We want a small six-axis robot arm as a working exhibit for museums, visitor centres and trade stands, about 120 a year, sold through our dealers. It sorts dice. One big die (48 mm, 7 mm rounded edges, 105 g) lies anywhere on a dark tray. The arm finds it, reads it and puts it in the place for that throw, and visitors must see at a glance which place is which number. Then the die has to get back to the tray by itself, all day, with nobody opening the glass.

The exhibit may take up 1.15 m by 0.85 m of the showcase floor, with 1.1 m of headroom. Two people lift it in, so keep it under 55 kg. The case's frame has four M10 anchor points on 110 by 254 mm. A separate cabinet gives 200 V for servos, 24, 12 and 5 V, and air at 5 bar. Dealers will also hang other tools on it, so I want the standard ISO 9409-1-31.5-4-M5 flange, 3 kg at most with all tooling counted, and a return to the same spot within 0.2 mm. Speeds are 125°/s on the three big joints, 160°/s on the next two and 210°/s at the flange. If the power drops, the arm must stay up with whatever it carries. A dealer's fitter must be able to change a motor and set the joint back to zero with hand tools.

It's a premium piece: looks and running without trouble come before cost, but don't waste money. We're a small machine builder. At this number we can't pay for moulding tools, and two fitters build every one.

**Design reasoning**

**What the die asks of the arm**

I start with the die, because it sets the stands, and the stands set the arm. Corner to corner the rounded die measures (48 − 14) × √3 + 14 = 72.9 mm. A slot that takes it in any attitude must be deeper than that, so the slots are 75 mm deep and about 100 mm wide. Six closed boxes would need someone to empty them. I use one die and two clear stands instead, each with three open slots over a chute that leads back to the tray. The shallowest part of the chute rises 48 mm in 95, or 26.8°, so the die slides if friction stays below 0.5. A white plate with pips marks each slot.

The farthest slot centre lies 453 mm to the side and 162.5 mm behind the waist, a radius of 481 mm. To carry the die 10 mm over the 232 mm stand with the tool upright, the wrist centre must be 147 mm above a shoulder set at 300 mm. That is 503 mm from shoulder to wrist. Links of 280 and 240 mm reach 520; two of 250 would miss. The near limit is a die against the inner bank, 252 mm out, which bends the elbow 118° of its 120°. With the wrist at shoulder height it would be 123°, so the controller must draw the die out to at least 263 mm as it lifts. The innermost slots ask the waist for 124°, and it gets 150° each way.

**Picking it up and reading it**

Jaws need two free opposite faces, and a die in the corner between bank and chute cheek doesn't offer them. A suction cup needs only the top. Its 22 mm rim is wider than the 16 mm ace, and on the six it seals inside the middle pips. In the worst case only the 6 mm bore pulls: 28.3 mm² × 0.08 N/mm² = 2.26 N against a weight of 1.0 N. That is enough at rest, and has to be tried at speed. The ejector and valve sit under the right shoulder cover.

A fixed camera would hang just above the arm's highest point and lose the die whenever the arm passes below. I put the camera on the wrist, on a rail over the forearm. The price is upward bend: the rail meets a padded peg, so the wrist stops at 10° upward. Sorting only needs downward bends.

**Six drives**

Strain-wave gears with crossed roller bearings suit the 0.2 mm. They and the 200 V servos are bought. The load case is the arm stretched level with 3 kg at the cup, 677 mm from the shoulder. The load alone asks 3 × 9.81 × 0.677 = 19.9 N m; with the links I estimate 53 N m at the shoulder and 21 at the elbow.

- Waist: 0.64 N m × 100 × 0.75 for the gear = 48 N m. I estimate 28 to accelerate.
- Shoulder: 0.64 × 140 × 0.75 × 0.97 for the belt = 65 N m.
- Elbow: 0.32 × 97.2 × 0.75 × 0.97 = 22.6 N m.
- Roll and bend: 3 × 9.81 × 0.157 = 4.6 N m, plus about 0.4 for the wrist itself, against the drives' 5.4.
- Flange: 3.7 N m for a load that lies nearly on its axis.

The roll motor turns fastest, at 26.7 rpm × 80 × 38/24 = about 3,380 rpm, and that goes into the motor order.

A shoulder motor in line with its gear would end at least 61 + 126 = 187 mm from the middle, 60 mm beyond the dome. I lay it across the yoke, low behind the drum, and drive by belt. The elbow motor lies in the upper arm for the same reason. The arm forks at the elbow, and the fork's floor is 90 mm below the axis. A roll motor and gear in line behind the elbow would take 76 + 22 = 98 mm, and anywhere in line the motor would block the wires' way through the gear. So the motor goes under the elbow axis and drives a hollow gear at the front through spur gears.

At the flange, a 40 mm square motor behind the last gear would leave no room for the web on the bend gear's 32 mm output. It would have to start 16 mm in front of the wrist axis, and its 64 mm would put the gear at 80 mm, not 45. The cup would move out to 192 mm and ask 5.7 N m of the bend drive, which has 5.4. Both wrist motors therefore stay in the forearm, and the flange is driven through a belt, a cross shaft and two mitre gears. Bending the wrist then also turns the flange, which the controller must cancel.

**Castings, covers and tray**

Pedestal, yoke, upper arm, elbow housing and forearm are hollow shapes with windows. At 120 a year they suit sand casting in A356: patterns are affordable, while milling them from solid would cut most of the block away. That asks for 1° of draft, 3 mm inside corners and 2 mm of stock on machined faces. Turned 6061 blocks carry the input bearings next to the pulleys, which keeps those fine seats out of the castings. The wrist body and roll case are small and precise, and are milled from 6061. Shoulder and forearm covers are printed in PA12 and painted, which needs no mould.

The robot stands on a 10 mm steel plate let into the 21 mm plywood deck, because plywood won't hold the threads of the foot bolts. The frame's anchors pass through both. The banks are routed MDF, and the outer one is channelled underneath to save mass. Stands and chutes are laser-cut acrylic, cemented.

**Wires through moving joints**

The waist motor fills its axis, so the waist harness crosses outside in an 840 mm loop of conduit. The 8.8 mm bundle fills (8.8/13)² = 46% of it. From there the wires run through hollow trunnions at shoulder and elbow and a hollow shaft at the roll. The roll gets 530 mm of free wire for 150° each way, or 283°/m. An earth wire goes to every motor and to every link as far as the forearm.

**Building and service**

The steel plate goes into the deck first, then the pedestal, waist drive and yoke, and then each link outward. Drives are built on the bench. The plates of the belt-drive motors have slots with 2 mm of travel for tensioning. Every axis has 4 mm reamed holes in both its links: a pin sets the first three to zero, and a two-pin gauge the last three. Padded stops act within about a degree past the ranges of the first four joints.

**Check against the brief**

- Floor: met by what stands on it. The deck is 1,020 by 725 mm, and the cable loop overhangs the back by about 35 mm. Higher up the width is met through the controller. Over the centres of the farthest slots the camera would swing out to about 576 mm on either side, 1 mm too far. The controller therefore lets go of the die 10 mm inward of them, which makes that about 566 mm, or 1,132 mm in all. It also draws the cup in to 440 mm from the waist as the arm swings past the sides. With the camera's 123 beyond it that makes 563 mm, where the drop point's 472 would make 595. Stretched, the arm reaches 677 mm, so the glass needs room there and the controller must fence the arm. A fault could drive the tool into the glass beside visitors, so this fence must be a safety-rated limit, with room for the arm to stop behind it. Whether the servos' single encoders allow that must still be checked; if not, the panes must withstand the arm's full blow.
- Headroom: met, 998 mm with the arm upright.
- Mass: met on an estimate of 47.5 kg without the wires, which leaves 7.5 kg; the first one gets weighed.
- 3 kg: not shown yet. For a load centred no farther out than the cup's rim, 157 mm from the wrist axis, the sums leave only about 6% in hand at the elbow and 8% at roll and bend, on estimated links and gear losses. The links must be weighed and the torques measured; if the margin goes, those drives must be stronger.
- Speeds: met as long as the motors give their torque up to 3,380 rpm; acceleration with 3 kg to be tested.
- 0.2 mm: to be tested.
- Anchors and supplies: met, with four 11 mm holes on 110 by 254 mm, and only the cabinet's 200, 24, 12 and 5 V and 5 bar in use, besides a 3.6 V cell on the encoder board.
- Flange: met in its 31.5 mm pitch circle, four M5 threads, 40 mm rim and 20 mm bore, but missed in the pin hole. That is drawn at 5.03 mm, where the standard's 5 H7 ends at 5.012. It must be reamed to H7, with an h8 pin that still slips. The 5 mm locating pin is pressed into the tool disc and slips into the flange; pressed into the flange, it would stand in the way of every tool without a hole for it.
- Staying up without power: missed with 3 kg, because roll and bend have no brakes and the load sinks. Their gears should hold the dice tool and camera; to be tested. For 3 kg both motors need power-off brakes, of at least 5.0/80 = 0.063 N m at the bend and 5.0/(80 × 38/24) = 0.039 at the roll; room and wires for them have to be worked out, and their weight takes some of the elbow's 6%. The ejector's valve loses its 24 V as well, and one that closes then would drop the die. I use a valve that opens without current, so that the cup pulls as long as the air lasts. Shoulder and elbow have motor brakes, which must hold 53/140 = 0.38 and 21/97.2 = 0.22 N m; they're ordered for at least 0.4 and 0.25. The shoulder's 5% in hand is too little for an estimate: once the links are weighed, its brake must be confirmed or ordered stronger. Catching the arm at full speed is to be tested.
- Finding and reading the die, telling the slots apart, and running all day: to be tested, above all the chute, the suction and the twisting wires.
- Motor change: met with hand tools, but slow for two. Shoulder, elbow and both wrist motors lie behind covers; the waist motor needs the yoke off, and the roll motor everything from the roll gear outward. Shoulder and elbow motors take their brakes with them and the arm could fall, so a steel pin through the zero holes must lock the joint first; it carries at most 21/0.040 = 525 N. At the shoulder it carries 21/0.050 = 420 N, but bridges a 5 mm gap and sits only 6 mm deep in the cast arm. Counted to the bottom of that hole, the 4 mm pin bends with 420 × 11/6.28 = 736 N/mm². A soft pin would give way, so a hardened one is supplied with the arm. At the elbow, with a 1.5 mm gap and a 7.5 mm hole, it's 525 × 9/6.28 = 752. The shoulder hole's wall gets 420/(4 × 6) = 17.5 N/mm² on average; a tilted pin presses harder at the edge, which still has to be worked out for A356 at both joints. The pin fits only at zero, so a joint that a dead motor has left elsewhere must be propped up instead. The bend motor will take its new brake with it too, so a heavy tool must come off first.
- Setting to zero: met for the first three joints, with a plain pin. It's missed for the last three, whose two-pin gauge still has to be worked out and supplied with the arm. At roll and flange its two holes lie nearly in line with the axis, so on two pins alone it would swing along with a small turn; it must also bear on a face of the link behind.
- No moulding tools: met, as our plastic parts are printed, turned, cut or bent.
- Cost and fitters' hours: not costed; both must be worked out before release.

**Open points**

The model below doesn't show the two brakes, the flange's H7 pin hole, the two-pin gauge or the hardened locking pin yet.

- Release waits for the two brakes, the flange's pin hole, the safety-rated fence or the stronger panes, the two-pin gauge, and the costing, and for the tests and checks named above.

design.py (build123d, millimetres) builds the pieces and their assembly, and ends with product, the parts list, where each made piece names the folder of its shop programs. Its other words: bodies: what moves as one, the first standing still; joins: how the copies of a body hold; joints: a tree, each at 0 in the pose drawn; after: joints that move first; holds_by: the pair that keeps a setting, or hand, or load; loose: taken away before the rest moves; flexible: thin and springy; stops: copies that meet at the end of a range; couples: gears, screws, belts and cables; order: each copy with the way it comes from, and how far; show: about six seconds of the product at work; comes_out: pulls right out; prop: only held or worked on; yearly: how many are made in a year; spec: the ratings, loads, sizes and flows of such a product; turn: leaves its place by turning; drives: what moves each axis; tools: tool points with their payload; unit: two parts of one bought reducer or screw; harnesses: wires and cables with their ends, holds and runs, cut to length. Part 1 of 5:

FILE: design.py
"""Six-axis exhibition arm that sorts dice, with its suction tool, wrist camera, tray and stands."""
import math
from collections import namedtuple
from functools import cache

from build123d import *


# ---------------------------------------------------------------- places
RIGHT, LEFT, BACK, FRONT, UP, DOWN = (1, 0, 0), (-1, 0, 0), (0, 1, 0), (0, -1, 0), (0, 0, 1), (0, 0, -1)
HERE, FLIP = Location(), Rot(180, 0, 0)
ON, UNDER = (Align.CENTER, Align.CENTER, Align.MIN), (Align.CENTER, Align.CENTER, Align.MAX)


def seat(at, out, across=None):
    """A place on a face: z points out of the metal."""
    return Plane(origin=at, z_dir=out, x_dir=across or (BACK if abs(out[0]) == 1 else RIGHT)).location


def bolt_circle(place, pcd, count, start=0.0, z=0.0):
    return [place * Rot(0, 0, start + 360 * k / count) * Pos(pcd / 2, 0, z) for k in range(count)]


def spots(place, points, z=0.0):
    return [place * Pos(x, y, z) for x, y in points]


def corners(length, width):
    return [(i * length / 2, j * width / 2) for i, j in ((1, 1), (-1, 1), (-1, -1), (1, -1))]


def raised(places, z):
    return [place * Pos(0, 0, z) for place in places]


def polar(radius, angle):
    return radius * math.cos(math.radians(angle)), radius * math.sin(math.radians(angle))


# ---------------------------------------------------------------- skeleton
SHOULDER_HEIGHT, UPPER_ARM, FOREARM, WRIST = 300, 280, 240, 80
FOREARM_RISE, WRIST_DROP = 10, 31
DECK_T = 21
BASE = Pos(0, 0, DECK_T)
SHOULDER = BASE * Pos(0, 0, SHOULDER_HEIGHT)
ELBOW = SHOULDER * Pos(0, 0, UPPER_ARM) * Rot(-FOREARM_RISE, 0, 0)
HAND = ELBOW * Pos(0, -FOREARM, 0) * Rot(WRIST_DROP, 0, 0)

# ---------------------------------------------------------------- shop sizes
DRAFT, STOCK, SPOT, CAST_R, PRINT = 1, 2, 1.5, 3, 20  # castings: degrees, machining stock, depth of spot faces, inside corners, length of core prints
LEAD_IN, SLIP = 0.3, 0.04  # chamfer of turned edges; clearance of a pilot
# The ball bearings have C3 play. Of each, one ring is pressed, on the bench, and the other slides.
TIGHT, EASY = 0.01, 0.01  # interference of the pressed ring (m5, N7); clearance of the sliding ring (H6, g6)
JOURNAL = {4: 4.004, 6: 6.008, 8: 8.009, 10: 10.009}  # m5 seats of the miniature bearings
END_PLAY, FLOAT = 0.2, 0.5  # of an input shaft; of the support bearing opposite a gear, each way
SEAT_LEAD, DRILL_POINT = 0.5, 0.3  # chamfer at the mouth of a bored seat; a drill's point, in diameters
PITCH = {3: 0.5, 4: 0.7, 5: 0.8, 6: 1, 8: 1.25, 10: 1.5}
CLEAR = {3: 3.4, 4: 4.5, 5: 5.5, 6: 6.6, 8: 9, 10: 11}
Holes = namedtuple("Holes", "name kind places d depth core", defaults=(0,))  # kind: drill, blind, tap, ream, sink, cone, pocket, seat
Turned = namedtuple("Turned", "start outside inside", defaults=((),))  # steps (diameter, up to z) from z = start

# ---------------------------------------------------------------- bought units
Gear = namedtuple("Gear", "flange flange_t body length pcd count screw out out_t out_pcd out_count out_screw centre cup wave_t bore")
GEAR_25 = Gear(107, 10, 86, 36, 96, 8, 5, 66, 14, 42, 8, 8, 19, 62, 12, 14)
GEAR_20 = Gear(90, 8, 70, 20, 81, 8, 4, 54, 8, 40, 6, 5, 24, 50, 6, 10)
GEAR_14_HOLLOW = Gear(70, 7, 54, 22, 63, 8, 3, 42, 8, 33, 6, 4, 23, 36, 8, 14)
GEAR_14 = Gear(55, 5, 43, 25, 49, 8, 3, 32, 8, 20, 6, 3, 13, 35, 8, 8)
WAVE_AT, TOOTH_GAP, OUT_PILOT, TIP_SEAT = 4, 0.4, 1.5, 5.5
# The servos are ordered with tapped flanges and shortened shafts.
Motor = namedtuple("Motor", "frame length pilot pcd screw shaft reach collar brake side plug")
MOTOR_WAIST = Motor(60, 96, 50, 70, 4, 14, 30, 18, 0, True, None)  # with flying leads, which reach the pedestal's window
MOTOR_SHOULDER = Motor(60, 126, 50, 70, 4, 14, 18, 3, 30, False, (9.9, 6.9))
MOTOR_ELBOW = Motor(60, 84, 50, 70, 4, 8, 11.5, 3, 22, True, (9.9, 6.9))
MOTOR_ROLL = Motor(40, 76, 30, 46, 3, 8, 11.5, 3, 0, False, (6.9, 6.9))
MOTOR_WRIST = Motor(40, 64, 30, 46, 3, 8, 11.5, 3, 0, False, (6.9, 6.9))
ENCODER_LENGTH, ENCODER_PLUG, SOCKET_OFFSET, END_SHIELD, LEAD_BUSH = 20, (8.8, 4.2), 8, 8, 2
BEARINGS = {"684": (4, 9, 4), "686": (6, 13, 5), "688": (8, 16, 5), "698": (8, 19, 6), "6800": (10, 19, 5), "6902": (15, 28, 7),
            "6703": (17, 23, 4), "6704": (20, 27, 4), "6805": (25, 37, 7), "6707": (35, 44, 5), "6810": (50, 65, 7)}
SHAFT_SEAL, ROLL_SEAL, SEAL_CRUSH = (17, 28, 6), (22, 30, 4), 0.1
KEYS = {14: (5, 10, 3), 10: (3, 6, 1.8), 8: (2, 6, 1.2)}  # DIN 6885 by shaft: width, length, depth in the shaft
Pulley = namedtuple("Pulley", "teeth pitch width bore screw")
PULLEY_LARGE, PULLEY_SMALL = Pulley(20, 5, 11, 14, 4), Pulley(20, 3, 8, 8, 3)
PULLEY_SHOULDER, PULLEY_ELBOW = PULLEY_LARGE._replace(teeth=28), PULLEY_SMALL._replace(teeth=24)  # on the gears' input shafts
FLAT, PLATE_T, PULLEY_AT = 0.5, 3, 3.5  # flat under a set screw; motor plates; a small pulley above its motor's face
MITRE_TEETH, MITRE_FACE, MITRE_BACK, MITRE_SCREW = 20, 4, 18.5, 15  # module 1, from the cone's apex
Plate = namedtuple("Plate", "length width slots screw motor")
PLATE_LARGE = Plate(94, 64, corners(81, 36), 4, MOTOR_SHOULDER)
PLATE_SMALL = Plate(40, 59, corners(24, 51), 3, MOTOR_WRIST)
BELT_TRAVEL = 2  # slots in the motor plates tension the belts
Bumper = namedtuple("Bumper", "d height stud reach")  # urethane on a steel stud; each meets its stop within about a degree past the range
STOP_PAD, STOP_PEG, STOP_ROLLER, WAIST_BUFFER = Bumper(25, 7, 6, 6), Bumper(10, 8, 5, 6), Bumper(14, 10, 6, 7), Bumper(20, 15, 4, 4)
EARTH_WASHER, EARTH_LUG_T = (4.3, 8, 0.5), 1
# The waist's bundle of 8.8 fills 46% of its corrugated conduit. The glands are split flange elbows; their outlets point along x.
CONDUIT_BORE, CONDUIT_D = 13, 18
GLAND_HOLE, GLAND_FLANGE, GLAND_FLANGE_T, GLAND_SCREWS, GLAND_BEND, GLAND_NOSE = 22, 32, 4, corners(24, 24), 18, 16
GLAND_OUTLET = seat((GLAND_BEND + GLAND_NOSE, 0, GLAND_BEND), RIGHT)
ZERO_PIN = 4  # each axis is mastered by a reamed hole in both its links: a pin through both on axes 1 to 3, a two-pin gauge on axes 4 to 6


def gear_circle(place, gear, z=0.0):
    return bolt_circle(place, gear.pcd, gear.count, 0, z)


def output_circle(place, gear, z=0.0):
    return bolt_circle(place, gear.out_pcd, gear.out_count, 0, gear.length + z)


def motor_circle(place, motor, z=0.0):
    return bolt_circle(place, motor.pcd, 4, 45, z)


def tip_bearing(gear, name):
    """Where the bearing in a gear's output ring begins. The link on that ring shuts it in."""
    return gear.length - END_PLAY - BEARINGS[name][2]


# ---------------------------------------------------------------- pedestal and waist
FOOT_W, FOOT_D, FOOT_T, FOOT_Y, FOOT_HOLES = 210, 220, 16, 10, 180
PEDESTAL_H, PEDESTAL_TOP, PEDESTAL_FOOT, PEDESTAL_WALL, PEDESTAL_ROOF = 146, 148, 166, 6, 120
BOX_W, BOX_BACK, BOX_H, WINDOW_W, WINDOW_H, WINDOW_Z = 112, 116, 104, 84, 54, 62  # socket box
WAIST_GEAR = Pos(0, 0, 138)
RING_FLANGE, RING_DEPTH, MOTOR_WAY = 6, 14, 84
WAIST_MOTOR = WAIST_GEAR * Pos(0, 0, -RING_DEPTH)
FOOT_BOLTS = spots(Pos(0, FOOT_Y, FOOT_T - SPOT), corners(FOOT_HOLES, FOOT_HOLES))
FOOT_DOWELS, WAIST_ZERO = [(-96, -40), (96, -40)], (30, -55)
DOWEL_FIT, DOWEL_DEPTH, DOWEL_SLOT = 6.03, 10, 8  # the left dowel locates the foot in a hole; the right one clocks it in a slot along their line
STOP_HALF, STOP_WEB, STOP_H, STOP_FOOT, LUG_R = 30, 9, 30, 5.5, 57  # the yoke's lug has 10 mm of each buffer to stop in
STOP_SIDE = [(54.5, 0), (67, 0), (67, STOP_H), (45, STOP_H), (45, 9), (54.5, 9)]
WAIST_STOP, STOP_SCREWS = Pos(0, 0, PEDESTAL_H), [(-24, 61), (24, 61)]
WAIST_BUFFERS = [seat((side * STOP_WEB / 2, 55, 20), (side, 0, 0)) for side in (-1, 1)]
STOP_HOLES = [Holes("screws", "drill", spots(HERE, STOP_SCREWS, STOP_FOOT), CLEAR[6], STOP_FOOT), Holes("buffers", "tap", WAIST_BUFFERS[1:], WAIST_BUFFER.stud, STOP_WEB + 1.5)]
SOCKET_PLATE, SOCKET_PLATE_SIZE = seat((0, BOX_BACK, WINDOW_Z), BACK), (104, 72)
SOCKET_PLATE_HOLES, SOCKETS, SOCKET_D, SOCKET_SCREWS = corners(93, 61), [(-20, 0), (20, 0)], 28, corners(27, 27)
FLOOR_PLATE, FLOOR_PLATE_D, FLOOR_TAIL = seat((0, 0, 6), DOWN, LEFT), 182, (116, 114)
FLOOR_HOLES = [polar(85, angle) for angle in (30, 150, 230, 310)]
BOARD_SIZE, BOARD_T, BOARD_Y, BOARD_HOLES, SPACER_H = (84, 54), 1.6, 72, corners(76, 46), 6
BOARD = Pos(0, BOARD_Y, FLOOR_PLATE.position.Z + SPACER_H)
CELL_Y, CELL_PEGS = 16.5, [(-23.25, 6), (23.25, -6)]  # the cell holder lies next to the socket window
BASE_GLAND = seat((BOX_W / 2 - 2, 85, 72), RIGHT, (0, *polar(1, 50)))
PLATE_EARTH = (0, 20)  # on the socket plate
BASE_TIES = [seat((94, 39, FOOT_T - SPOT), UP, (*polar(1, 112), 0)), seat((76, 76, FOOT_T - SPOT), UP, (*polar(1, 108), 0))]
PEDESTAL_HOLES = [
    Holes("gear seat", "seat", [Pos(0, 0, PEDESTAL_H)], GEAR_25.flange + SLIP, PEDESTAL_H - WAIST_GEAR.position.Z + RING_FLANGE, MOTOR_WAY - 6),
    Holes("motor way", "pocket", [WAIST_GEAR * Pos(0, 0, -RING_FLANGE)], MOTOR_WAY, 14, MOTOR_WAY - 6),
    Holes("gear screws", "tap", gear_circle(WAIST_GEAR, GEAR_25, -RING_FLANGE), 5, 14),
    Holes("stop block screws", "tap", spots(WAIST_STOP, STOP_SCREWS), 6, 10),
    Holes("washer faces", "sink", raised(FOOT_BOLTS, SPOT), 22, SPOT),
    Holes("foot bolts", "drill", FOOT_BOLTS, CLEAR[10], FOOT_T - 1),
    Holes("tie faces", "sink", raised(BASE_TIES, SPOT), 14, SPOT),
    Holes("tie mounts", "tap", BASE_TIES, 4, 7),
    Holes("foot dowel", "ream", [Pos(*FOOT_DOWELS[0]) * FLIP], DOWEL_FIT, DOWEL_DEPTH),
    Holes("zero hole", "ream", [Pos(*WAIST_ZERO, PEDESTAL_H)], ZERO_PIN, 6),
    Holes("floor plate screws", "tap", spots(FLOOR_PLATE, FLOOR_HOLES), 4, 6.5),
    Holes("socket plate screws", "tap", spots(SOCKET_PLATE, SOCKET_PLATE_HOLES), 4, 8),
    Holes("gland face", "pocket", raised([BASE_GLAND], 3), 44, 3),
    Holes("gland", "pocket", [BASE_GLAND], GLAND_HOLE, 10),
    Holes("gland screws", "tap", spots(BASE_GLAND, GLAND_SCREWS), 3, 10)]
MOTOR_RING = Turned(-RING_DEPTH, [(MOTOR_WAY - 2, -RING_FLANGE), (GEAR_25.flange - 0.5, 0), (GEAR_25.cup + TOOTH_GAP - SLIP, 2)],
                    [(MOTOR_WAIST.pilot + SLIP, -10), (22, -6), (SHAFT_SEAL[1], 2)])
MOTOR_RING_HOLES = [Holes("gear screws", "drill", gear_circle(HERE, GEAR_25), CLEAR[5], RING_FLANGE),
                    Holes("motor screw heads", "sink", motor_circle(HERE, MOTOR_WAIST, 2), 8.5, 7),
                    Holes("motor screws", "drill", motor_circle(HERE, MOTOR_WAIST, -5), CLEAR[4], 9)]

# ---------------------------------------------------------------- yoke and shoulder, about the shoulder axis
DRUM_R, CHEEK_IN, CHEEK_OUT, COVER_OUT, DOME_OUT, DOME_R, COVER_WALL = 70, 62, 79, 101, 127, 50, 2.5
YOKE_R, YOKE_BACK, YOKE_BOTTOM, YOKE_FLOOR, TUNNEL_TOP, TUNNEL_FLOOR, TUNNEL_BOTTOM, CHEEK_WEB = 67, 186, -122, -103, -50, -122.5, -128, 68
YOKE_DECK, HUMP_FROM, HUMP_TOP, HUMP_OUT = 38, 96, 70, 108  # the tail behind the drum; the left cover rises over it
SEAM_Z, SEAM_W, SEAM_DEPTH = -3, 0.8, 0.5  # across the front of both covers
YOKE_CROWN = 61  # flats on both cheeks, on which the yoke stands in its fixture
YOKE_GEAR = Pos(0, 0, -SHOULDER_HEIGHT) * WAIST_GEAR
WEB_T, BOLT_WELL = 10, 58  # under the M8 screws
SHOULDER_GEAR = seat((-61, 0, 0), RIGHT)
SHOULDER_BELT, SHOULDER_BELT_ANGLE, SHOULDER_PULLEY_AT = 162.4, -33, 7
SHOULDER_MOTOR_AT = polar(SHOULDER_BELT, SHOULDER_BELT_ANGLE)
LEFT_CHEEK, RIGHT_CHEEK = seat((-CHEEK_OUT, 0, 0), LEFT), seat((CHEEK_OUT, 0, 0), RIGHT)
SHOULDER_MOTOR = seat((-CHEEK_OUT, *SHOULDER_MOTOR_AT), LEFT)
BLOCK_PILOT, BLOCK_PCD, BLOCK_T, TRUNNION_PILOT, TRUNNION_PCD, TRUNNION_T = 108, 119, 6, 66, 77, 4
COVER_POINTS, COVER_SEAT = [(73, 26), (179, 10), (179, -42)], 4
COVER_SCREWS = [seat((side * CHEEK_OUT, y, z), (side, 0, 0)) for side in (-1, 1) for y, z in COVER_POINTS]
DOMES = [seat((side * COVER_OUT, 0, 0), (side, 0, 0), (0, *polar(1, 222))) for side in (-1, 1)]
DOME_SCREWS = [place * Rot(0, 90, 0) for place in bolt_circle(HERE, 2 * DOME_R - 2, 3, 0, 4.5)]
YOKE_GLAND = seat((-CHEEK_OUT, 54, -103), LEFT, FRONT)
YOKE_LUG = seat((0, -LUG_R, YOKE_BOTTOM + 0.5), DOWN)
LUG_WASHER = (10.5, 16, 10)
SHOULDER_PADS = [Pos(x, 170, TUNNEL_TOP - SPOT) for x in (-30, 30)]  # end the backward swing; the tunnel's back wall carries them
STOP_PIN, STOP_PIN_R, STOP_PIN_ANGLE = (12, 32), 52, 290  # stands in from the right cheek and ends the forward swing
SHOULDER_PIN = seat((CHEEK_OUT, *polar(STOP_PIN_R, STOP_PIN_ANGLE)), RIGHT)
SHOULDER_ZERO = polar(50, 135)
YOKE_EARTHS = [seat((CHEEK_OUT, y, -48.5), RIGHT) for y in (122, 158)]
VALVE, VALVE_SIZE, VALVE_HOLES = seat((CHEEK_WEB, 146, -6), RIGHT), (40, 44, 27), [(10, -16), (10, 16)]
YOKE_TIES = [seat((CHEEK_OUT, y, z), RIGHT, (0, *polar(1, angle))) for y, z, angle in ((58, -22, 150), (-8, -58, 90), (46, -49, -20))]
TUNNEL_TIE = seat((54, 107, TUNNEL_FLOOR), UP, (*polar(1, 50), 0))
YOKE_MARK = Holes("witness mark", "blind", [seat((0, -YOKE_R - 3, -114), FRONT)], 3, 1)
YOKE_FIXTURE = Holes("fixture holes", "drill", spots(Pos(0, 90, TUNNEL_TOP), corners(100, 160)), 6.6, 79)
YOKE_HOLES = [
    Holes("waist pilot", "seat", [YOKE_GEAR * Pos(0, 0, GEAR_25.length - OUT_PILOT) * FLIP], GEAR_25.out + SLIP, OUT_PILOT),
    Holes("lug face", "pocket", raised([YOKE_LUG], 2), 18, 2),
    Holes("stop lug", "tap", [YOKE_LUG], 10, 12),
    Holes("waist zero hole", "ream", [seat((*WAIST_ZERO, YOKE_BOTTOM), DOWN)], ZERO_PIN, YOKE_FLOOR - YOKE_BOTTOM + 1),
    Holes("bolt well", "pocket", [Pos(0, 0, YOKE_FLOOR + 1)], BOLT_WELL, 14),
    Holes("waist bolts", "drill", output_circle(YOKE_GEAR, GEAR_25, WEB_T), CLEAR[8], WEB_T),
    Holes("pad faces", "pocket", raised(SHOULDER_PADS, SPOT), STOP_PAD.d + 2, SPOT),
    Holes("stop pads", "tap", SHOULDER_PADS, STOP_PAD.stud, 11),
    Holes("gear block seat", "seat", [LEFT_CHEEK], BLOCK_PILOT, CHEEK_OUT - CHEEK_IN + 1, BLOCK_PILOT - 6),
    Holes("gear block screws", "tap", bolt_circle(LEFT_CHEEK, BLOCK_PCD, 6), 5, 12),
    Holes("motor plate screws", "tap", spots(SHOULDER_MOTOR, PLATE_LARGE.slots), 4, 9),
    Holes("gland", "pocket", [YOKE_GLAND], GLAND_HOLE, CHEEK_OUT - CHEEK_IN + 2),
    Holes("gland screws", "tap", spots(YOKE_GLAND, GLAND_SCREWS), 3, 8),
    Holes("trunnion seat", "seat", [RIGHT_CHEEK], TRUNNION_PILOT, CHEEK_OUT - CHEEK_IN + 1, TRUNNION_PILOT - 6),
    Holes("trunnion screws", "tap", bolt_circle(RIGHT_CHEEK, TRUNNION_PCD, 6), 4, 10),
    Holes("cover screws", "tap", COVER_SCREWS, 4, 10),
    Holes("tie mounts", "tap", YOKE_TIES, 4, 7),
    Holes("tunnel tie mount", "tap", [TUNNEL_TIE * Pos(0, 0, TUNNEL_BOTTOM - TUNNEL_FLOOR) * FLIP], 4, 7.5),
    Holes("earth screws", "tap", YOKE_EARTHS, 4, 8),
    Holes("stop pin", "ream", [SHOULDER_PIN], STOP_PIN[0] - 2 * TIGHT, CHEEK_OUT - CHEEK_IN + 1),
    Holes("shoulder zero hole", "ream", [seat((CHEEK_OUT, *SHOULDER_ZERO), RIGHT)], ZERO_PIN, CHEEK_OUT - CHEEK_IN + 1),
    Holes("valve screws", "tap", spots(VALVE, VALVE_HOLES), 3, 7)]
SHOULDER_BLOCK = Turned(-24, [(129, -18), (BLOCK_PILOT - 0.1, 0), (GEAR_25.cup + TOOTH_GAP - SLIP, 2)], [(23, -22), (28 + EASY, 2)])
SHOULDER_BLOCK_HOLES = [Holes("gear screws", "tap", gear_circle(HERE, GEAR_25), 5, 12),
                        Holes("flange screws", "drill", bolt_circle(FLIP, BLOCK_PCD, 6, 0, 24), CLEAR[5], BLOCK_T)]
# A wave generator lies between its shaft's collar and a spacer, which the tip bearing holds.
SHOULDER_SPACER = Turned(WAVE_AT + GEAR_25.wave_t, [(16, 29), (12.5, tip_bearing(GEAR_25, "6800"))], [(10.05, tip_bearing(GEAR_25, "6800"))])
SHOULDER_SHAFT = Turned(-36, [(14, -25), (15 + TIGHT, -15), (17, WAVE_AT), (14, SHOULDER_SPACER.start - 0.2), (JOURNAL[10], GEAR_25.length - END_PLAY)])
SHOULDER_TRUNNION = Turned(-29, [(50 - EASY, FLOAT - 22), (54, -17), (TRUNNION_PILOT - SLIP, 0), (87, TRUNNION_T)], [(42, TRUNNION_T)])
BUSH_BORE, BUSH_COLLAR, BUSH_LIP, BUSH_PLAY = 35, (47, 2), 3, 0.3  # lines the trunnion for the harness
BUSH_TONGUE, BUSH_SLIT, BUSH_BARB = (10, 20), 1, (0.7, 1.8)  # its catch lies below, where the harness never rubs
SHOULDER_TRUNNION_HOLES = [Holes("flange screws", "drill", bolt_circle(HERE, TRUNNION_PCD, 6, 0, TRUNNION_T), CLEAR[4], TRUNNION_T)]

# ---------------------------------------------------------------- upper arm, about the shoulder axis
ARM_HALF, ROOT_R, ARM_DEPTH, PRONG_R, PRONG_IN, PRONG_FLOOR, CROTCH, ARM_WALL, ARM_RIM = 57, 68, 52, 38, 39, 45, 190, 5, 9
ARM_COVER_T, ARM_COVER_FROM, ARM_BAY_FROM = 2, 72, 80
SCOOP, SCOOP_HALF, SCOOP_R = seat((0, -42, 176), (0, -1, -1)), 38, 26  # the crotch is scooped out toward the front
ELBOW_BELT = 150
ELBOW_MOTOR = seat((-PRONG_FLOOR, 0, UPPER_ARM - ELBOW_BELT), LEFT, UP)
LEFT_PRONG, RIGHT_PRONG = seat((-PRONG_FLOOR, 0, UPPER_ARM), LEFT, UP), seat((PRONG_FLOOR - 1, 0, UPPER_ARM), RIGHT, UP)
ARM_COVER_POINTS = [(side * y, z) for y, z in ((42, 86), (37, 186), (31, 290)) for side in (-1, 1)]
ARM_COVER_SCREWS = [seat((side * ARM_HALF, y, z), (side, 0, 0)) for side in (-1, 1) for y, z in ARM_COVER_POINTS]
ELBOW_TRUNNION_PILOT, ELBOW_TRUNNION_PCD = 38, 46
PIN_WAY, PIN_WAY_W, PIN_WAY_DEPTH = (182, 204), 14, 10  # the stop pin's groove in the right side: start and arc
ROOT_SIDE = ARM_HALF - PIN_WAY_DEPTH - ARM_WALL  # the root's right wall is cast solid to here
# A solid urethane plug fills the groove's wider end: the casting backs it over its whole height, and the cheek shuts it in
SHOULDER_BUFFER, BUFFER_D = seat((ARM_HALF - PIN_WAY_DEPTH, *polar(STOP_PIN_R, PIN_WAY[0])), RIGHT), 18
ELBOW_ZERO = (-23, -33)  # with the forearm square to the upper arm
STRIP, STRIP_T, STRIP_HALF = seat((PRONG_FLOOR - 1, 0, 0), RIGHT), 2, 5  # carries the harness past the elbow motor
STRIP_OUTLINE = [(-STRIP_HALF, 108, 2), (STRIP_HALF, 108, 2), (STRIP_HALF, 185, 3), (20, 185, 4), (20, 221, 4), (-STRIP_HALF, 221, 4)]
STRIP_SCREWS, STRIP_TIES, ARM_EARTH = [(13, 193), (13, 213)], (114, 172), STRIP * Pos(-17, 191)
# A nylon duct leads the harness up the prong and through the trunnion, clear of the cover and of all metal edges
GUIDE_LENGTH, GUIDE_HALF, GUIDE_R, GUIDE_H, GUIDE_WALL, GUIDE_SKIN, GUIDE_BORE, GUIDE_LIP = 57, 11, 19, 12.8, 1.5, 1, 22, 5
GUIDE_FOOT, GUIDE_SCREWS = 3.5, [(-46, -15), (-46, 15)]
ARM_HOLES = [
    Holes("gear face", "pocket", [SHOULDER_GEAR * Pos(0, 0, GEAR_25.length - OUT_PILOT - STOCK) * FLIP], 92, STOCK),
    Holes("gear pilot", "seat", [SHOULDER_GEAR * Pos(0, 0, GEAR_25.length - OUT_PILOT) * FLIP], GEAR_25.out + SLIP, OUT_PILOT),
    Holes("tip relief", "pocket", [SHOULDER_GEAR * Pos(0, 0, GEAR_25.length) * FLIP], 15, 1),
    Holes("bearing seat", "seat", [seat((ARM_HALF, 0, 0), RIGHT)], BEARINGS["6810"][1] - 2 * TIGHT, BEARINGS["6810"][2], 54),
    Holes("bearing shoulder", "pocket", [seat((ARM_HALF - 7, 0, 0), RIGHT)], 60, 10, 54),
    Holes("bolt face", "pocket", [SHOULDER_GEAR * Pos(0, 0, GEAR_25.length + WEB_T + STOCK)], BOLT_WELL, STOCK),
    Holes("shoulder bolts", "drill", output_circle(SHOULDER_GEAR, GEAR_25, WEB_T), CLEAR[8], WEB_T),
    Holes("input block face", "pocket", raised([LEFT_PRONG], STOCK), 52, STOCK),
    Holes("input block seat", "seat", [LEFT_PRONG], GEAR_20.centre, 9),
    Holes("elbow bolts", "drill", bolt_circle(LEFT_PRONG, GEAR_20.out_pcd, GEAR_20.out_count), CLEAR[5], 8),
    Holes("motor plate screws", "tap", spots(ELBOW_MOTOR, PLATE_LARGE.slots), 4, 9),
    Holes("trunnion face", "pocket", raised([RIGHT_PRONG], STOCK), 55, STOCK),
    Holes("trunnion seat", "seat", [RIGHT_PRONG], ELBOW_TRUNNION_PILOT, 8),
    Holes("trunnion screws", "tap", bolt_circle(RIGHT_PRONG, ELBOW_TRUNNION_PCD, 4, 45), 3, 8.5),
    Holes("buffer seat", "seat", raised([SHOULDER_BUFFER], PIN_WAY_DEPTH), BUFFER_D - 0.3, PIN_WAY_DEPTH),
    Holes("shoulder zero hole", "ream", [seat((ARM_HALF, *SHOULDER_ZERO), RIGHT)], ZERO_PIN, 6),
    Holes("elbow zero hole", "ream", [Pos(0, 0, UPPER_ARM) * seat((PRONG_FLOOR + 1, *ELBOW_ZERO), RIGHT)], ZERO_PIN, 10),
    Holes("strip screws", "tap", spots(STRIP, STRIP_SCREWS), 3, 8),
    Holes("guide screws", "tap", spots(RIGHT_PRONG, GUIDE_SCREWS), 3, 8),
    Holes("earth screw", "tap", [ARM_EARTH], 4, 8),
    Holes("cover screws", "tap", ARM_COVER_SCREWS, 3, 8)]
ELBOW_BLOCK = Turned(16, [(GEAR_20.centre - SLIP, 26), (50, 29)], [(19 + EASY, 27), (14, 29)])
ELBOW_BLOCK_HOLES = [Holes("elbow bolts", "drill", output_circle(HERE, GEAR_20, 9), CLEAR[5], 3)]
ELBOW_SLEEVE = Turned(-5, [(JOURNAL[10], 0), (12.5, WAVE_AT - END_PLAY)], [(8, WAVE_AT - END_PLAY)])  # backs the wave generator; the shaft's tip slides in
ELBOW_SHAFT = Turned(ELBOW_SLEEVE.start, [(8 - 2 * EASY, WAVE_AT), (10, 10), (12, 19), (11, 21), (JOURNAL[8], 37.5)])
ELBOW_TRUNNION = Turned(-11.5, [(35 - EASY, FLOAT - 6.5), (ELBOW_TRUNNION_PILOT - SLIP, 0), (53, 2)], [(30, 2)])
ELBOW_TRUNNION_HOLES = [Holes("flange screws", "drill", bolt_circle(HERE, ELBOW_TRUNNION_PCD, 4, 45, 2), CLEAR[3], 2)]

# ---------------------------------------------------------------- elbow, about the elbow axis
ELBOW_HALF, ELBOW_R, ELBOW_FRONT, ELBOW_REAR, ELBOW_BOTTOM, ELBOW_BROW = 37.5, 50, 49, 68, -62, 40
ELBOW_ROOM, ELBOW_WALL, ELBOW_BAY, ELBOW_FLOOR = (-12, 31), 6, 51, -53
HATCH, HATCH_SIZE, HATCH_SCREWS, HATCH_WINDOW = seat((0, ELBOW_REAR, -4), BACK), (72, 80), corners(64, 64), (-27, 27, -38, 10)
ELBOW_TIE, ELBOW_EARTH = seat((9.5, 43, ELBOW_FLOOR), UP, LEFT), seat((-19.5, ELBOW_BAY + SPOT, -27), BACK)
ELBOW_GEAR = seat((GEAR_20.length - PRONG_IN, 0, 0), LEFT, (0, *polar(1, 90 + FOREARM_RISE)))
CASE_T, GEAR_ROOM, CASE_SPIGOT = 15, 9, 3
ELBOW_FACE = seat((0, -ELBOW_FRONT, 0), FRONT)
ROLL_GEAR = ELBOW_FACE * Pos(0, 0, PLATE_T + CASE_T)
PINION_TEETH, WHEEL_TEETH, SPUR_FACE, BACKLASH, ROLL_MOTOR_ANGLE = 24, 38, 4, 0.06, -72  # module 1
ROLL_CENTRES = (PINION_TEETH + WHEEL_TEETH) / 2
ROLL_MOTOR_AT = polar(ROLL_CENTRES, ROLL_MOTOR_ANGLE)
PINION_SCREW = seat((MOTOR_ROLL.shaft / 2 - FLAT + 4, 0, PULLEY_AT + 2), RIGHT)
# Along the roll gear's hollow shaft: circlip, wheel, rear bearing, the seal's land, wave generator, front bearing.
HOLLOW_SHAFT, HUB_END, HUB_FLAT, HUB_BEARING, HUB_SEAL = 20, -13.5, 1, -5, -1
WHEEL_AT, CIRCLIP_T, CIRCLIP_GROOVE = MOTOR_ROLL.reach - SPUR_FACE - PLATE_T - CASE_T, 1.2, (19, 1.3)  # DIN 471, 20
ROLL_MOTOR = ELBOW_FACE * Pos(*ROLL_MOTOR_AT)
CASE_OUTLINE = [(-ELBOW_HALF, ELBOW_BOTTOM, 6), (ELBOW_HALF, ELBOW_BOTTOM, 6), (ELBOW_HALF, ELBOW_BROW, 6), (-ELBOW_HALF, ELBOW_BROW, 6)]
CASE_SCREWS, CASE_DOWELS, CASE_SEAT = [(-30, 33), (30, 33), (-29, -56), (29, -56)], [(-28, -42), (21, 34.5)], 10
ELBOW_ROLLERS = [seat((side * ELBOW_HALF, y, CASE_T / 2), (side, 0, 0)) for side in (-1, 1) for y in (-9, 9)]  # they meet the prongs' flat edges
ROLL_STOP_HALF, ROLL_STOP_H, ROLL_STOP_SEAT, ROLL_STOP_SCREWS = [polar(30, -70), polar(42, -70), (polar(42, -70)[0], -53)], 19.5, 13, [(-8, -47.5), (8, -47.5)]
ROLL_STOP_RELIEF = (-36, 11)  # over the gear's flange and screws
ROLL_STOP_HOLES = [Holes("screw heads", "sink", spots(HERE, ROLL_STOP_SCREWS, ROLL_STOP_H), 8, ROLL_STOP_H - ROLL_STOP_SEAT),
                   Holes("screws", "drill", spots(HERE, ROLL_STOP_SCREWS, ROLL_STOP_SEAT), CLEAR[4], ROLL_STOP_SEAT)]
ROLL_ZERO = 10
ELBOW_HOLES = [
    Holes("gear seat", "seat", [seat((-ELBOW_HALF, 0, 0), LEFT)], GEAR_20.flange + SLIP, ELBOW_HALF + ELBOW_GEAR.position.X),
    Holes("gear screws", "tap", gear_circle(ELBOW_GEAR, GEAR_20), 4, 8.5),
    Holes("tip bearing seat", "seat", [ELBOW_GEAR], BEARINGS["6800"][1] + EASY, BEARINGS["6800"][2]),
    Holes("tip relief", "sink", raised([ELBOW_GEAR], -5), 15, 0.5),
    Holes("bearing seat", "seat", [seat((ELBOW_HALF, 0, 0), RIGHT)], BEARINGS["6707"][1] - TIGHT, BEARINGS["6707"][2], 34),
    Holes("bearing shoulder", "pocket", [seat((ELBOW_HALF - 5, 0, 0), RIGHT)], 41, 2.5, 34),
    Holes("zero hole", "ream", [seat((ELBOW_HALF, *ELBOW_ZERO), RIGHT)], ZERO_PIN, 7.5),
    Holes("hatch screws", "tap", spots(HATCH, HATCH_SCREWS), 3, 7.5),
    Holes("tie mount", "tap", [ELBOW_TIE * Pos(0, 0, -ELBOW_WALL) * FLIP], 4, ELBOW_WALL + 1.5),
    Holes("earth face", "sink", raised([ELBOW_EARTH], SPOT), 13, SPOT),
    Holes("earth screw", "tap", [ELBOW_EARTH], 4, 8),
    Holes("case screws", "tap", spots(ELBOW_FACE, CASE_SCREWS), 4, 8.5),
    Holes("case dowels", "ream", spots(ELBOW_FACE, CASE_DOWELS), 4 - 2 * TIGHT, 7)]
CASE_HOLES = [
    Holes("seal seat", "seat", [Pos(0, 0, CASE_T + CASE_SPIGOT)], *ROLL_SEAL[1:]),
    Holes("bearing seat", "seat", [Pos(0, 0, CASE_T + HUB_SEAL)], BEARINGS["6704"][1] - TIGHT, BEARINGS["6704"][2]),
    Holes("bearing shoulder", "pocket", [Pos(0, 0, CASE_T + HUB_BEARING)], 24, 2),
    Holes("gear screws", "tap", gear_circle(HERE, GEAR_14_HOLLOW, CASE_T), 3, 7),
    Holes("stop screws", "tap", spots(HERE, ROLL_STOP_SCREWS, CASE_T), 4, 8.5),
    Holes("stop rollers", "tap", ELBOW_ROLLERS, STOP_ROLLER.stud, 8.5),
    Holes("zero hole", "ream", [seat((ROLL_ZERO, ELBOW_BROW, CASE_T / 2), BACK)], ZERO_PIN, 6),
    Holes("screw heads", "sink", spots(HERE, CASE_SCREWS, CASE_T), 8, CASE_T - CASE_SEAT),
    Holes("case screws", "drill", spots(HERE, CASE_SCREWS, CASE_SEAT), CLEAR[4], CASE_SEAT),
    Holes("dowels", "ream", [place * FLIP for place in spots(HERE, CASE_DOWELS)], 4.03, 7)]
ROLL_PLATE_HOLES = [Holes("motor pilot", "seat", [Pos(*ROLL_MOTOR_AT, PLATE_T)], MOTOR_ROLL.pilot + SLIP, PLATE_T + 0.5, MOTOR_ROLL.pilot - 2),
                    Holes("dowels", "ream", spots(HERE, CASE_DOWELS, PLATE_T), 4.03, PLATE_T + 0.5)]
ROLL_SHAFT = Turned(-19, [(13.2, 22.5), (19, 23.5), (16.05, 29)], [(11.5, 29)])  # an acetal liner for the harness, pressed in the forearm and shut in by its collar

# ---------------------------------------------------------------- forearm, about the elbow axis
FORE_HALF, FORE_REAR_H, FORK_R, FORK_IN, FORE_COVER_H, FORE_WALL, FORE_COVER_WALL, FORE_COVER_TOP = 45, 37, 31, 35, 15.5, 4.5, 2, 3
FORE_OUTPUT = ELBOW_FRONT + PLATE_T + CASE_T + GEAR_14_HOLLOW.length
FORE_REAR, FORE_END_WALL, FORK_ROOT, MOTOR_WINDOW = FORE_OUTPUT - OUT_PILOT, 7, 205, 43
BEND_BELT, FLANGE_BELT = 63, 105
BEND_GEAR = seat((-FORE_HALF, -FOREARM, 0), RIGHT)
BEND_MOTOR = seat((-FORE_HALF, BEND_BELT - FOREARM, 0), LEFT)
FLANGE_MOTOR = seat((FORE_HALF, FLANGE_BELT - FOREARM, 0), RIGHT)
CROSS_AXIS = seat((0, -FOREARM, 0), RIGHT, FRONT)
CARTRIDGE_PILOT, CARTRIDGE_PCD = 38, 47
FORE_COVER_POINTS, FORE_COVER_FROM, FORE_COVER_SEAT = [(y, side * z) for y, z in ((-106, 28), (-207, 24)) for side in (-1, 1)], 97, 10
FORE_COVER_SCREWS = [seat((side * FORE_HALF, y, z), (side, 0, 0)) for side in (-1, 1) for y, z in FORE_COVER_POINTS]
FORE_OUTLET, OUTLET_D = Pos(27, -114, 34.5), 14  # beside the camera rail
FORE_TIES = [seat((-30, -FORE_OUTPUT - FORE_END_WALL - 1.5, 0), FRONT, DOWN), seat((33, -165, 32), UP, (*polar(1, -60), 0))]
FORE_EARTH = seat((-FORE_HALF, -122, 27), LEFT)
ROLL_PEG, BEND_PEG = seat((0, -FORE_REAR, 32.5), BACK), Pos(-11, -94, 35)  # one meets the roll stop, the other the camera rail
FORE_ZEROS = [Pos(ROLL_ZERO, -93, FORE_REAR_H + 0.5), Pos(40, -214, FORK_R + 1)]
FORE_HOLES = [
    Holes("gear pilot", "seat", [seat((0, -FORE_REAR, 0), BACK)], GEAR_14_HOLLOW.out + SLIP, OUT_PILOT),
    Holes("collar room", "pocket", [seat((0, -FORE_OUTPUT, 0), BACK)], 20, 1.5),
    Holes("roll shaft seat", "seat", [seat((0, -FORE_OUTPUT - 1.5, 0), BACK)], 16, FORE_END_WALL + 0.5),
    Holes("inner tie mount", "tap", [seat((FORE_TIES[0].position.X, -FORE_REAR, 0), BACK)], 4, 11.5),
    Holes("peg face", "pocket", raised([BEND_PEG], 3), 15, 3),
    Holes("stop pegs", "tap", [ROLL_PEG, BEND_PEG], STOP_PEG.stud, 7.5),
    Holes("zero holes", "ream", FORE_ZEROS, ZERO_PIN, 6),
    Holes("earth screw", "tap", [FORE_EARTH], 4, 8),
    Holes("roll bolts", "drill", [place * FLIP for place in output_circle(ROLL_GEAR, GEAR_14_HOLLOW)], CLEAR[4], FORE_END_WALL + STOCK),
    Holes("driver window", "pocket", [seat((0, -FORK_ROOT, 0), FRONT)], 43, 9),
    Holes("bolt face", "sink", [seat((0, -FORE_OUTPUT - FORE_END_WALL - STOCK, 0), FRONT)], 42, STOCK),
    Holes("gear flange seat", "seat", [BEND_GEAR * FLIP], GEAR_14.flange + SLIP, GEAR_14.flange_t),
    Holes("gear way", "pocket", [BEND_GEAR * Pos(0, 0, GEAR_14.flange_t) * FLIP], GEAR_14.body + 0.4, 7),
    Holes("gear screws", "tap", gear_circle(BEND_GEAR * FLIP, GEAR_14, -GEAR_14.flange_t), 3, 6.5),
    Holes("cartridge seat", "seat", raised([CROSS_AXIS], FORE_HALF), CARTRIDGE_PILOT, 12),
    Holes("cartridge screws", "tap", bolt_circle(CROSS_AXIS, CARTRIDGE_PCD, 4, 45, FORE_HALF), 3, 6.5),
    Holes("motor plate screws", "tap", spots(BEND_MOTOR, PLATE_SMALL.slots) + spots(FLANGE_MOTOR, PLATE_SMALL.slots), 3, 7),
    Holes("cover screws", "tap", FORE_COVER_SCREWS, 3, 7),
    Holes("grommet face", "sink", raised([FORE_OUTLET], 2.5), 20, 2.5),
    Holes("cable outlet", "sink", [FORE_OUTLET], OUTLET_D, 5),
    Holes("tie face", "sink", raised(FORE_TIES[1:], 2.5), 16, 2.5),
    Holes("tie mount", "tap", FORE_TIES[1:], 4, 6)]
BEND_BLOCK = Turned(-3, [(GEAR_14.flange, 0), (GEAR_14.cup + TOOTH_GAP - SLIP, 3)], [(13, -2), (16 + EASY, 3)])
BEND_BLOCK_HOLES = [Holes("gear screws", "drill", gear_circle(FLIP, GEAR_14, 3), CLEAR[3], 3)]
WRIST_SPACER = Turned(WAVE_AT + GEAR_14.wave_t, [(10, 18.5), (8.2, tip_bearing(GEAR_14, "686"))], [(6.1, tip_bearing(GEAR_14, "686"))])
WRIST_SHAFT_TIP = [(10, WAVE_AT), (8, WRIST_SPACER.start - 0.2), (JOURNAL[6], GEAR_14.length - END_PLAY)]
BEND_SHAFT = Turned(-11.5, [(JOURNAL[8], 3), *WRIST_SHAFT_TIP])
CARTRIDGE = Turned(27, [(25 + TIGHT, 34), (28, 35.5), (CARTRIDGE_PILOT - SLIP, FORE_HALF), (55, 48)], [(16 + EASY, 47), (13, 48)])
CARTRIDGE_HOLES = [Holes("flange screws", "drill", bolt_circle(HERE, CARTRIDGE_PCD, 4, 45, 48), CLEAR[3], 3)]
CROSS_SHAFT = Turned(-18.1, [(JOURNAL[4], -14.1), (5.5, -10), (8, MITRE_BACK), (10, 42), (JOURNAL[8], 56.5)])

# ---------------------------------------------------------------- wrist, tool and camera, about the wrist centre
WRIST_R, WRIST_HALF, WRIST_NOSE, WRIST_NECK, WRIST_WEB = 33, 34, 68, 30, 5.5
WRIST_GEAR = Pos(0, FOREARM, 0) * BEND_GEAR
TOOL_AXIS = seat((0, 0, 0), FRONT)
FLANGE_GEAR, FLANGE_BLOCK_T = TOOL_AXIS * Pos(0, 0, 45), 5
POST_SCREWS, POST_SEAT = [Pos(x, -57, WRIST_R) for x in (-21, 21)], 6
WRIST_HOLES = [
    Holes("gear room", "pocket", [seat((-WRIST_HALF, 0, 0), LEFT)], GEAR_14.body + 2, 12.5),
    Holes("gear pilot", "seat", [WRIST_GEAR * Pos(0, 0, GEAR_14.length - OUT_PILOT) * FLIP], GEAR_14.out + SLIP, OUT_PILOT),
    Holes("bearing seat", "seat", [seat((WRIST_HALF, 0, 0), RIGHT)], BEARINGS["6805"][1] + EASY, BEARINGS["6805"][2] + FLOAT),
    Holes("bevel room", "pocket", [seat((WRIST_HALF - 7, 0, 0), RIGHT)], 33, 41.5),
    Holes("tip bearing seat", "seat", [WRIST_GEAR * Pos(0, 0, GEAR_14.length + WRIST_WEB)], BEARINGS["684"][1] + EASY, BEARINGS["684"][2]),
    Holes("bearing shoulder", "sink", [WRIST_GEAR * Pos(0, 0, GEAR_14.length) * FLIP], 7, 2),
    Holes("tip relief", "sink", [WRIST_GEAR * Pos(0, 0, GEAR_14.length) * FLIP], 10, 0.5),
    Holes("zero holes", "ream", [Pos(22, -20, WRIST_R), seat((WRIST_R, -35, 10), RIGHT)], ZERO_PIN, 6),
    Holes("bend bolts", "drill", [place * FLIP for place in output_circle(WRIST_GEAR, GEAR_14)], CLEAR[3], WRIST_WEB),
    Holes("flange unit seat", "seat", raised([TOOL_AXIS], WRIST_NOSE), GEAR_14.flange + SLIP, 28),
    Holes("input block way", "seat", raised([FLANGE_GEAR], -FLANGE_BLOCK_T), 25, 30),
    Holes("flange unit screws", "tap", gear_circle(FLANGE_GEAR, GEAR_14, -FLANGE_BLOCK_T), 3, 7.5),
    Holes("post screws", "tap", POST_SCREWS, 4, 7.5)]
FLANGE_BLOCK = Turned(-26, [(24, -FLANGE_BLOCK_T), (GEAR_14.flange, 0), (GEAR_14.cup + TOOTH_GAP - SLIP, 3)], [(13, -25), (16 + EASY, 3)])
FLANGE_BLOCK_HOLES = [Holes("gear screws", "drill", gear_circle(HERE, GEAR_14), CLEAR[3], FLANGE_BLOCK_T)]
O_RING, O_GROOVE = (22.5, 1.5), (22.6, -10, 2.2)  # groove: diameter, middle, width
FLANGE_SHAFT = Turned(-37.5, [(JOURNAL[8], -20), *WRIST_SHAFT_TIP])
MITRE_SPACER = (8.05, 10, 1.5)  # seats the driven mitre gear on its bearing's inner ring, at its mounting distance
FLANGE_D, FLANGE_PCD, FLANGE_SEAT = 40, 31.5, 74  # ISO 9409-1-31.5-4-M5
TOOL_FLANGE = Turned(68.5, [(FLANGE_D - 0.02, WRIST)], [(GEAR_14.out + SLIP, 70), (10, 76), (20, WRIST)])
TOOL_FLANGE_HOLES = [Holes("screw heads", "sink", bolt_circle(HERE, GEAR_14.out_pcd, GEAR_14.out_count, 0, WRIST), 6, WRIST - FLANGE_SEAT),
                     Holes("output screws", "drill", bolt_circle(HERE, GEAR_14.out_pcd, GEAR_14.out_count, 0, FLANGE_SEAT), CLEAR[3], 4),
                     Holes("tool screws", "tap", bolt_circle(HERE, FLANGE_PCD, 4, 45, WRIST), 5, 13.5),
                     Holes("tool pin", "ream", bolt_circle(HERE, FLANGE_PCD, 1, 90, WRIST), 5.03, 6),
                     Holes("zero hole", "ream", [seat((FLANGE_D / 2, 0, 73.5), RIGHT)], ZERO_PIN, 4.5)]
DISC_D, DISC_FRONT, DISC_SEAT, NOSE_D, NOSE_FLANGE, NOSE_SPIGOT, NOSE_END, CUP_SEAT, CUP_LIP, BUFFER_T = 78, 102, 85, 38, 62, 46, 150, 135, 157, 6
TOOL_DISC = Turned(77, [(DISC_D, DISC_FRONT)], [(FLANGE_D + 0.02, WRIST), (16, DISC_SEAT), (NOSE_SPIGOT, DISC_FRONT)])
NOSE_SCREWS = [place * Rot(0, 90, 0) for place in bolt_circle(HERE, DISC_D, 2, 0, 97)]
TOOL_DISC_HOLES = [Holes("tool screws", "drill", bolt_circle(HERE, FLANGE_PCD, 4, 45, DISC_SEAT), CLEAR[5], 5),
                   Holes("tool pin", "ream", bolt_circle(HERE, FLANGE_PCD, 1, 90, DISC_SEAT), 5 - 2 * TIGHT, 6),
                   Holes("set screws", "tap", NOSE_SCREWS, 5, 18)]
NOSE = Turned(92, [(NOSE_SPIGOT - SLIP, DISC_FRONT), (NOSE_FLANGE, 109), (NOSE_D, NOSE_END)], [(32, 106), (0, CUP_SEAT), (30, NOSE_END)])
NOSE_PORT, NOSE_TURN = seat((NOSE_D / 2 - 1, 0, 120), RIGHT), 45
NOSE_HOLES = [Holes("air way", "drill", [Pos(0, 0, CUP_SEAT)], 5, 19), Holes("cup", "tap", [Pos(0, 0, CUP_SEAT)], 6, 8),
              Holes("fitting face", "sink", raised([NOSE_PORT], 1), 10, 1), Holes("air port", "drill", [NOSE_PORT], 4.2, 18),
              Holes("fitting", "tap", [NOSE_PORT], 5, 6)]
NOSE_RING = Turned(145, [(29.9, NOSE_END), (NOSE_D, 155)], [(25, 155)])
FITTING_H = 12
BRACKET_W, POST_BACK, POST_FRONT, POST_TOP, LEG_W, LEG_REAR, KNOB_Z, SLIDE_TRAVEL = 56, -84, -90, 63, 44, -74, 52, 5
RAIL_W, RAIL_T, RAIL_TOP, RAIL_FRONT, RAIL_BACK, HEAD_T = 36, 8, 77, -73, 150, 6
POST_SIDE = [(-47, WRIST_R), (-75, WRIST_R), (-75, 40), (-95, 40), (-95, 41.5), (POST_FRONT, 41.5), (POST_FRONT, POST_TOP), (-66, POST_TOP), (-66, 45), (-47, 45)]
SLIDE_SIDE = [(LEG_REAR, 46), (POST_BACK, 46), (POST_BACK, POST_TOP + 0.5), (POST_FRONT - 1, POST_TOP + 0.5), (POST_FRONT - 1, RAIL_TOP + HEAD_T),
              (-48, RAIL_TOP + HEAD_T), (-48, RAIL_TOP), (LEG_REAR, RAIL_TOP)]
KNOB = seat((0, POST_FRONT, KNOB_Z), FRONT)
BROW, BROW_W, BROW_DEPTH = seat((0, POST_FRONT - 1, RAIL_TOP - RAIL_T / 2), FRONT), 3.5, 1  # a groove across the slide's front, in line with the rail
GIB, JACK = seat((-LEG_W / 2 - 5, (POST_BACK + LEG_REAR) / 2, 57), LEFT), Pos(0, -69, POST_TOP + 25)  # one screw takes up the leg's side play, the other lifts it
HOSE_TIES = [*[seat((RAIL_W / 2, y, RAIL_TOP - RAIL_T / 2), RIGHT, FRONT) for y in (45, -15)], seat((BRACKET_W / 2 - 1, -71, 54), RIGHT, (0, -2, -1))]
RAIL_SCREWS = spots(Pos(0, -61, RAIL_TOP), corners(18, 14))
CAMERA_SIZE, CAMERA_FRONT, LENS_D, LENS_L, HOOD_L, CRADLE_H = (44, 84, 40), 95, 28, 20, 12, 17
CAMERA_SCREWS = [seat((0, y, RAIL_TOP - RAIL_T), DOWN) for y in (108, 138)]
CAMERA = Pos(0, CAMERA_FRONT, RAIL_TOP + HEAD_T)
CAMERA_SOCKET = seat((CAMERA_SIZE[0] / 2, 66, 20), RIGHT)
PLUG_END = Pos(0, 0, 8) * seat((0, 0, 0), (-5, -2, 2), (2, 0, 5)) * Pos(0, 0, 36)

POST_HOLES = [Holes("screw heads", "sink", raised(POST_SCREWS, 12), 8, 12 - POST_SEAT), Holes("screws", "drill", raised(POST_SCREWS, POST_SEAT), CLEAR[4], POST_SEAT),
              Holes("side screw and tie mount", "tap", [GIB, HOSE_TIES[2]], 4, 6.5)]
SLIDE_HOLES = [Holes("screw heads", "sink", raised(RAIL_SCREWS, HEAD_T), 6.5, 3), Holes("rail screws", "drill", raised(RAIL_SCREWS, 3), CLEAR[3], 3),
               Holes("knob", "tap", [seat((0, LEG_REAR, KNOB_Z), BACK)], 5, 12), Holes("jack screw", "tap", [Pos(0, JACK.position.Y, RAIL_TOP + HEAD_T)], 4, HEAD_T + 1.5)]
RAIL_HOLES = [Holes("head screws", "tap", RAIL_SCREWS, 3, RAIL_T + 1), Holes("camera screws", "drill", [place * FLIP for place in raised(CAMERA_SCREWS, -RAIL_T)], CLEAR[4], RAIL_T),
              Holes("jack screw", "drill", [Pos(0, JACK.position.Y, RAIL_TOP)], CLEAR[4], RAIL_T), Holes("tie mounts", "tap", HOSE_TIES[:2], 4, 6)]
CRADLE_HOLES = [Holes("camera screws", "drill", [place * FLIP for place in raised(CAMERA_SCREWS, -RAIL_T - HEAD_T)], CLEAR[4], HEAD_T)]
Shaft = namedtuple("Shaft", "turned gear flats")  # flats: (diameter, middle)
FLAT_LENGTH = 5
SHAFTS = {"shoulder": Shaft(SHOULDER_SHAFT, GEAR_25, [(14, -30.5)]), "elbow": Shaft(ELBOW_SHAFT, GEAR_20, [(8, 33.5)]),
          "bend": Shaft(BEND_SHAFT, GEAR_14, [(8, -7.5)]), "flange": Shaft(FLANGE_SHAFT, GEAR_14, [(8, -30)]),
          "cross": Shaft(CROSS_SHAFT, None, [(8, MITRE_SCREW), (8, 52.5)])}

# ---------------------------------------------------------------- tray, stands and die
APRON_IN, APRON_LAND, APRON_OUT, APRON_H, APRON_EDGE, APRON_END = 149, 170, 228, 56, 36, 50
APRON_SCREWS = [Pos(*polar(160, angle), APRON_H) for angle in (0, 180, 270)]
APRON_HOLES = [Holes("deck screws", "drill", APRON_SCREWS, CLEAR[5], APRON_H), Holes("countersinks", "cone", APRON_SCREWS, 10, 0)]
APRON_MARK = Holes("centre mark", "blind", [seat((0, -APRON_OUT, APRON_EDGE / 2), FRONT)], 8, 2)
WALL_T, GUARD_FROM, GUARD_TO, GUARD_ARC = 5, 30, 110, 200
# The outer bank mirrors the ring's section and carries the tray wall; both close against the chutes' cheeks.
BANK_IN, BANK_END, TRAY_ARC = 405, 35, 188
BANK_LAND, BANK_OUT = (BANK_IN + APRON_OUT - radius for radius in (APRON_LAND, APRON_IN))
BANK_SCREWS = [Pos(*polar(473, angle), APRON_H) for angle in (187, 270, 353)]
BANK_HOLES = [Holes("deck screws", "drill", BANK_SCREWS, CLEAR[5], APRON_H), Holes("countersinks", "cone", BANK_SCREWS, 10, 0)]
CHANNEL_R, CHANNEL_W, CHANNEL_DEPTH, CHANNEL_ARC = 437, 44, 30, 160  # lightens the bank from below
DECK_R, DECK_BACK, GROOVE_D = 510, 215, 6
# The robot stands on a steel plate let into the deck; four M10 anchors of the showcase's frame go through both
SOLE_SIZE, SOLE_T, SOLE_WINDOW = (224, 290), 10, 160
SOLE_ANCHORS, SOLE_SCREWS = spots(Pos(0, FOOT_Y), corners(110, 254)), spots(Pos(0, FOOT_Y), [*corners(190, 254), *corners(0, 254)[1:3]])
SOLE_BOLTS = spots(Pos(0, FOOT_Y), corners(FOOT_HOLES, FOOT_HOLES))
SOLE_HOLES = [Holes("foot bolts", "tap", SOLE_BOLTS, 10, SOLE_T + 3), Holes("dowels", "ream", spots(HERE, FOOT_DOWELS), 6 - 2 * TIGHT, SOLE_T + 1),
              Holes("deck screws", "drill", SOLE_SCREWS, CLEAR[5], SOLE_T), Holes("countersinks", "cone", SOLE_SCREWS, 10, 0)]
DECK_HOLES = [Holes("anchors and bolt tips", "pocket", raised(SOLE_ANCHORS + SOLE_BOLTS, DECK_T - SOLE_T), CLEAR[10], DECK_T - SOLE_T + 0.3),
              Holes("sole plate screws", "drill", raised(SOLE_SCREWS, DECK_T - SOLE_T), 3.5, 11),
              Holes("ring and bank screws", "drill", raised(APRON_SCREWS + BANK_SCREWS, DECK_T - APRON_H), 3.5, 18)]
# Each stand is a hopper of three open slots, one for each throw, over a chute that returns the die to the tray.
STAND_X, STAND_W, STAND_T, STAND_FRONT, STAND_BACK, SLOT_Z, STAND_H, BACK_FROM, BAY = 347, 320, 5, 120, 205, 178, 232, 112, 106
STAND_IN = STAND_W / 2 - STAND_T
SLOTS = {count: side * (STAND_X + k * BAY) for side, counts in ((-1, (1, 3, 5)), (1, (2, 4, 6))) for k, count in zip((-1, 0, 1), counts)}
PIP_PLATE, PIP_PLATE_T, PIP_PITCH, PIP_D, ACE_D = 40, 2, 11, 8, 15
CHUTE_LINE = [(-33, 1), (47, 48), (142, 96), (STAND_BACK - STAND_T, 140)]  # its underside in side view, from the tray up
CHEEK_FRONT, CHEEK_NOSE, PANE_GAP, RIB_INSET = -40, 50, 0.3, 10
CHEEK_LINES = {-1: (231, STAND_X - STAND_IN), 1: (402, STAND_X + STAND_IN)}  # the inner and the outer cheek's face: x at the toe and at the stand
THROWN_DIE, DIE_EDGE_R, THROW = 48, 7, 3
LOOSE_DIE = Pos(278, -208, THROWN_DIE / 2) * Rot(0, 0, -28)


# ================================================================ sketches and common features
def outline(points):
    """A polygon of corners (x, y) or (x, y, radius)."""
    turn = sum(a[0] * b[1] - a[1] * b[0] for a, b in zip(points, points[1:] + points[:1]))
    with BuildSketch(mode=Mode.PRIVATE) as sketch:
        Polygon(*[p[:2] for p in (points if turn > 0 else points[::-1])], align=None)
        for x, y, radius in (p for p in points if len(p) == 3):
            fillet(sketch.vertices().sort_by_distance((x, y, 0))[0], radius)
    return sketch.sketch


def oblong(x0, x1, y0, y1, radius=0):
    return outline([(x, y, radius)[:3 if radius else 2] for x, y in ((x0, y0), (x1, y0), (x1, y1), (x0, y1))])


def disc(radius, x=0, y=0):
    with BuildSketch(mode=Mode.PRIVATE) as sketch:
        with Locations((x, y)):
            Circle(radius)
    return sketch.sketch


def curved_slot(radius, start, arc, width):
    with BuildSketch(mode=Mode.PRIVATE) as sketch:
        with BuildLine(mode=Mode.PRIVATE):
            path = CenterArc((0, 0), radius, start, arc)
        SlotArc(path, width)
    return sketch.sketch


def tongue(start, half, centre, radius):
    """A link's side along x: 2 x half wide at start, tapering to a round end about centre."""
    lean = math.degrees(math.atan2(half, start - centre) - math.acos(radius / math.hypot(half, centre - start)))
    x, y = polar(radius, lean)
    with BuildSketch(mode=Mode.PRIVATE) as sketch:
        with BuildLine():
            Polyline((centre + x, y), (start, half), (start, -half), (centre + x, -y))
            ThreePointArc((centre + x, -y), (centre + radius, 0), (centre + x, y))
        make_face()
    return sketch.sketch


def across(sketch, x0, x1, mode=Mode.ADD, taper=0):
    """Extrudes a side view (y, z) from x0 to x1."""
    if x1 > x0:
        return extrude(Plane.YZ.offset(x0) * sketch, x1 - x0, dir=RIGHT, taper=taper, mode=mode)
    return extrude([-face for face in (Plane.YZ.offset(x0) * sketch).faces()], x0 - x1, dir=LEFT, taper=taper, mode=mode)
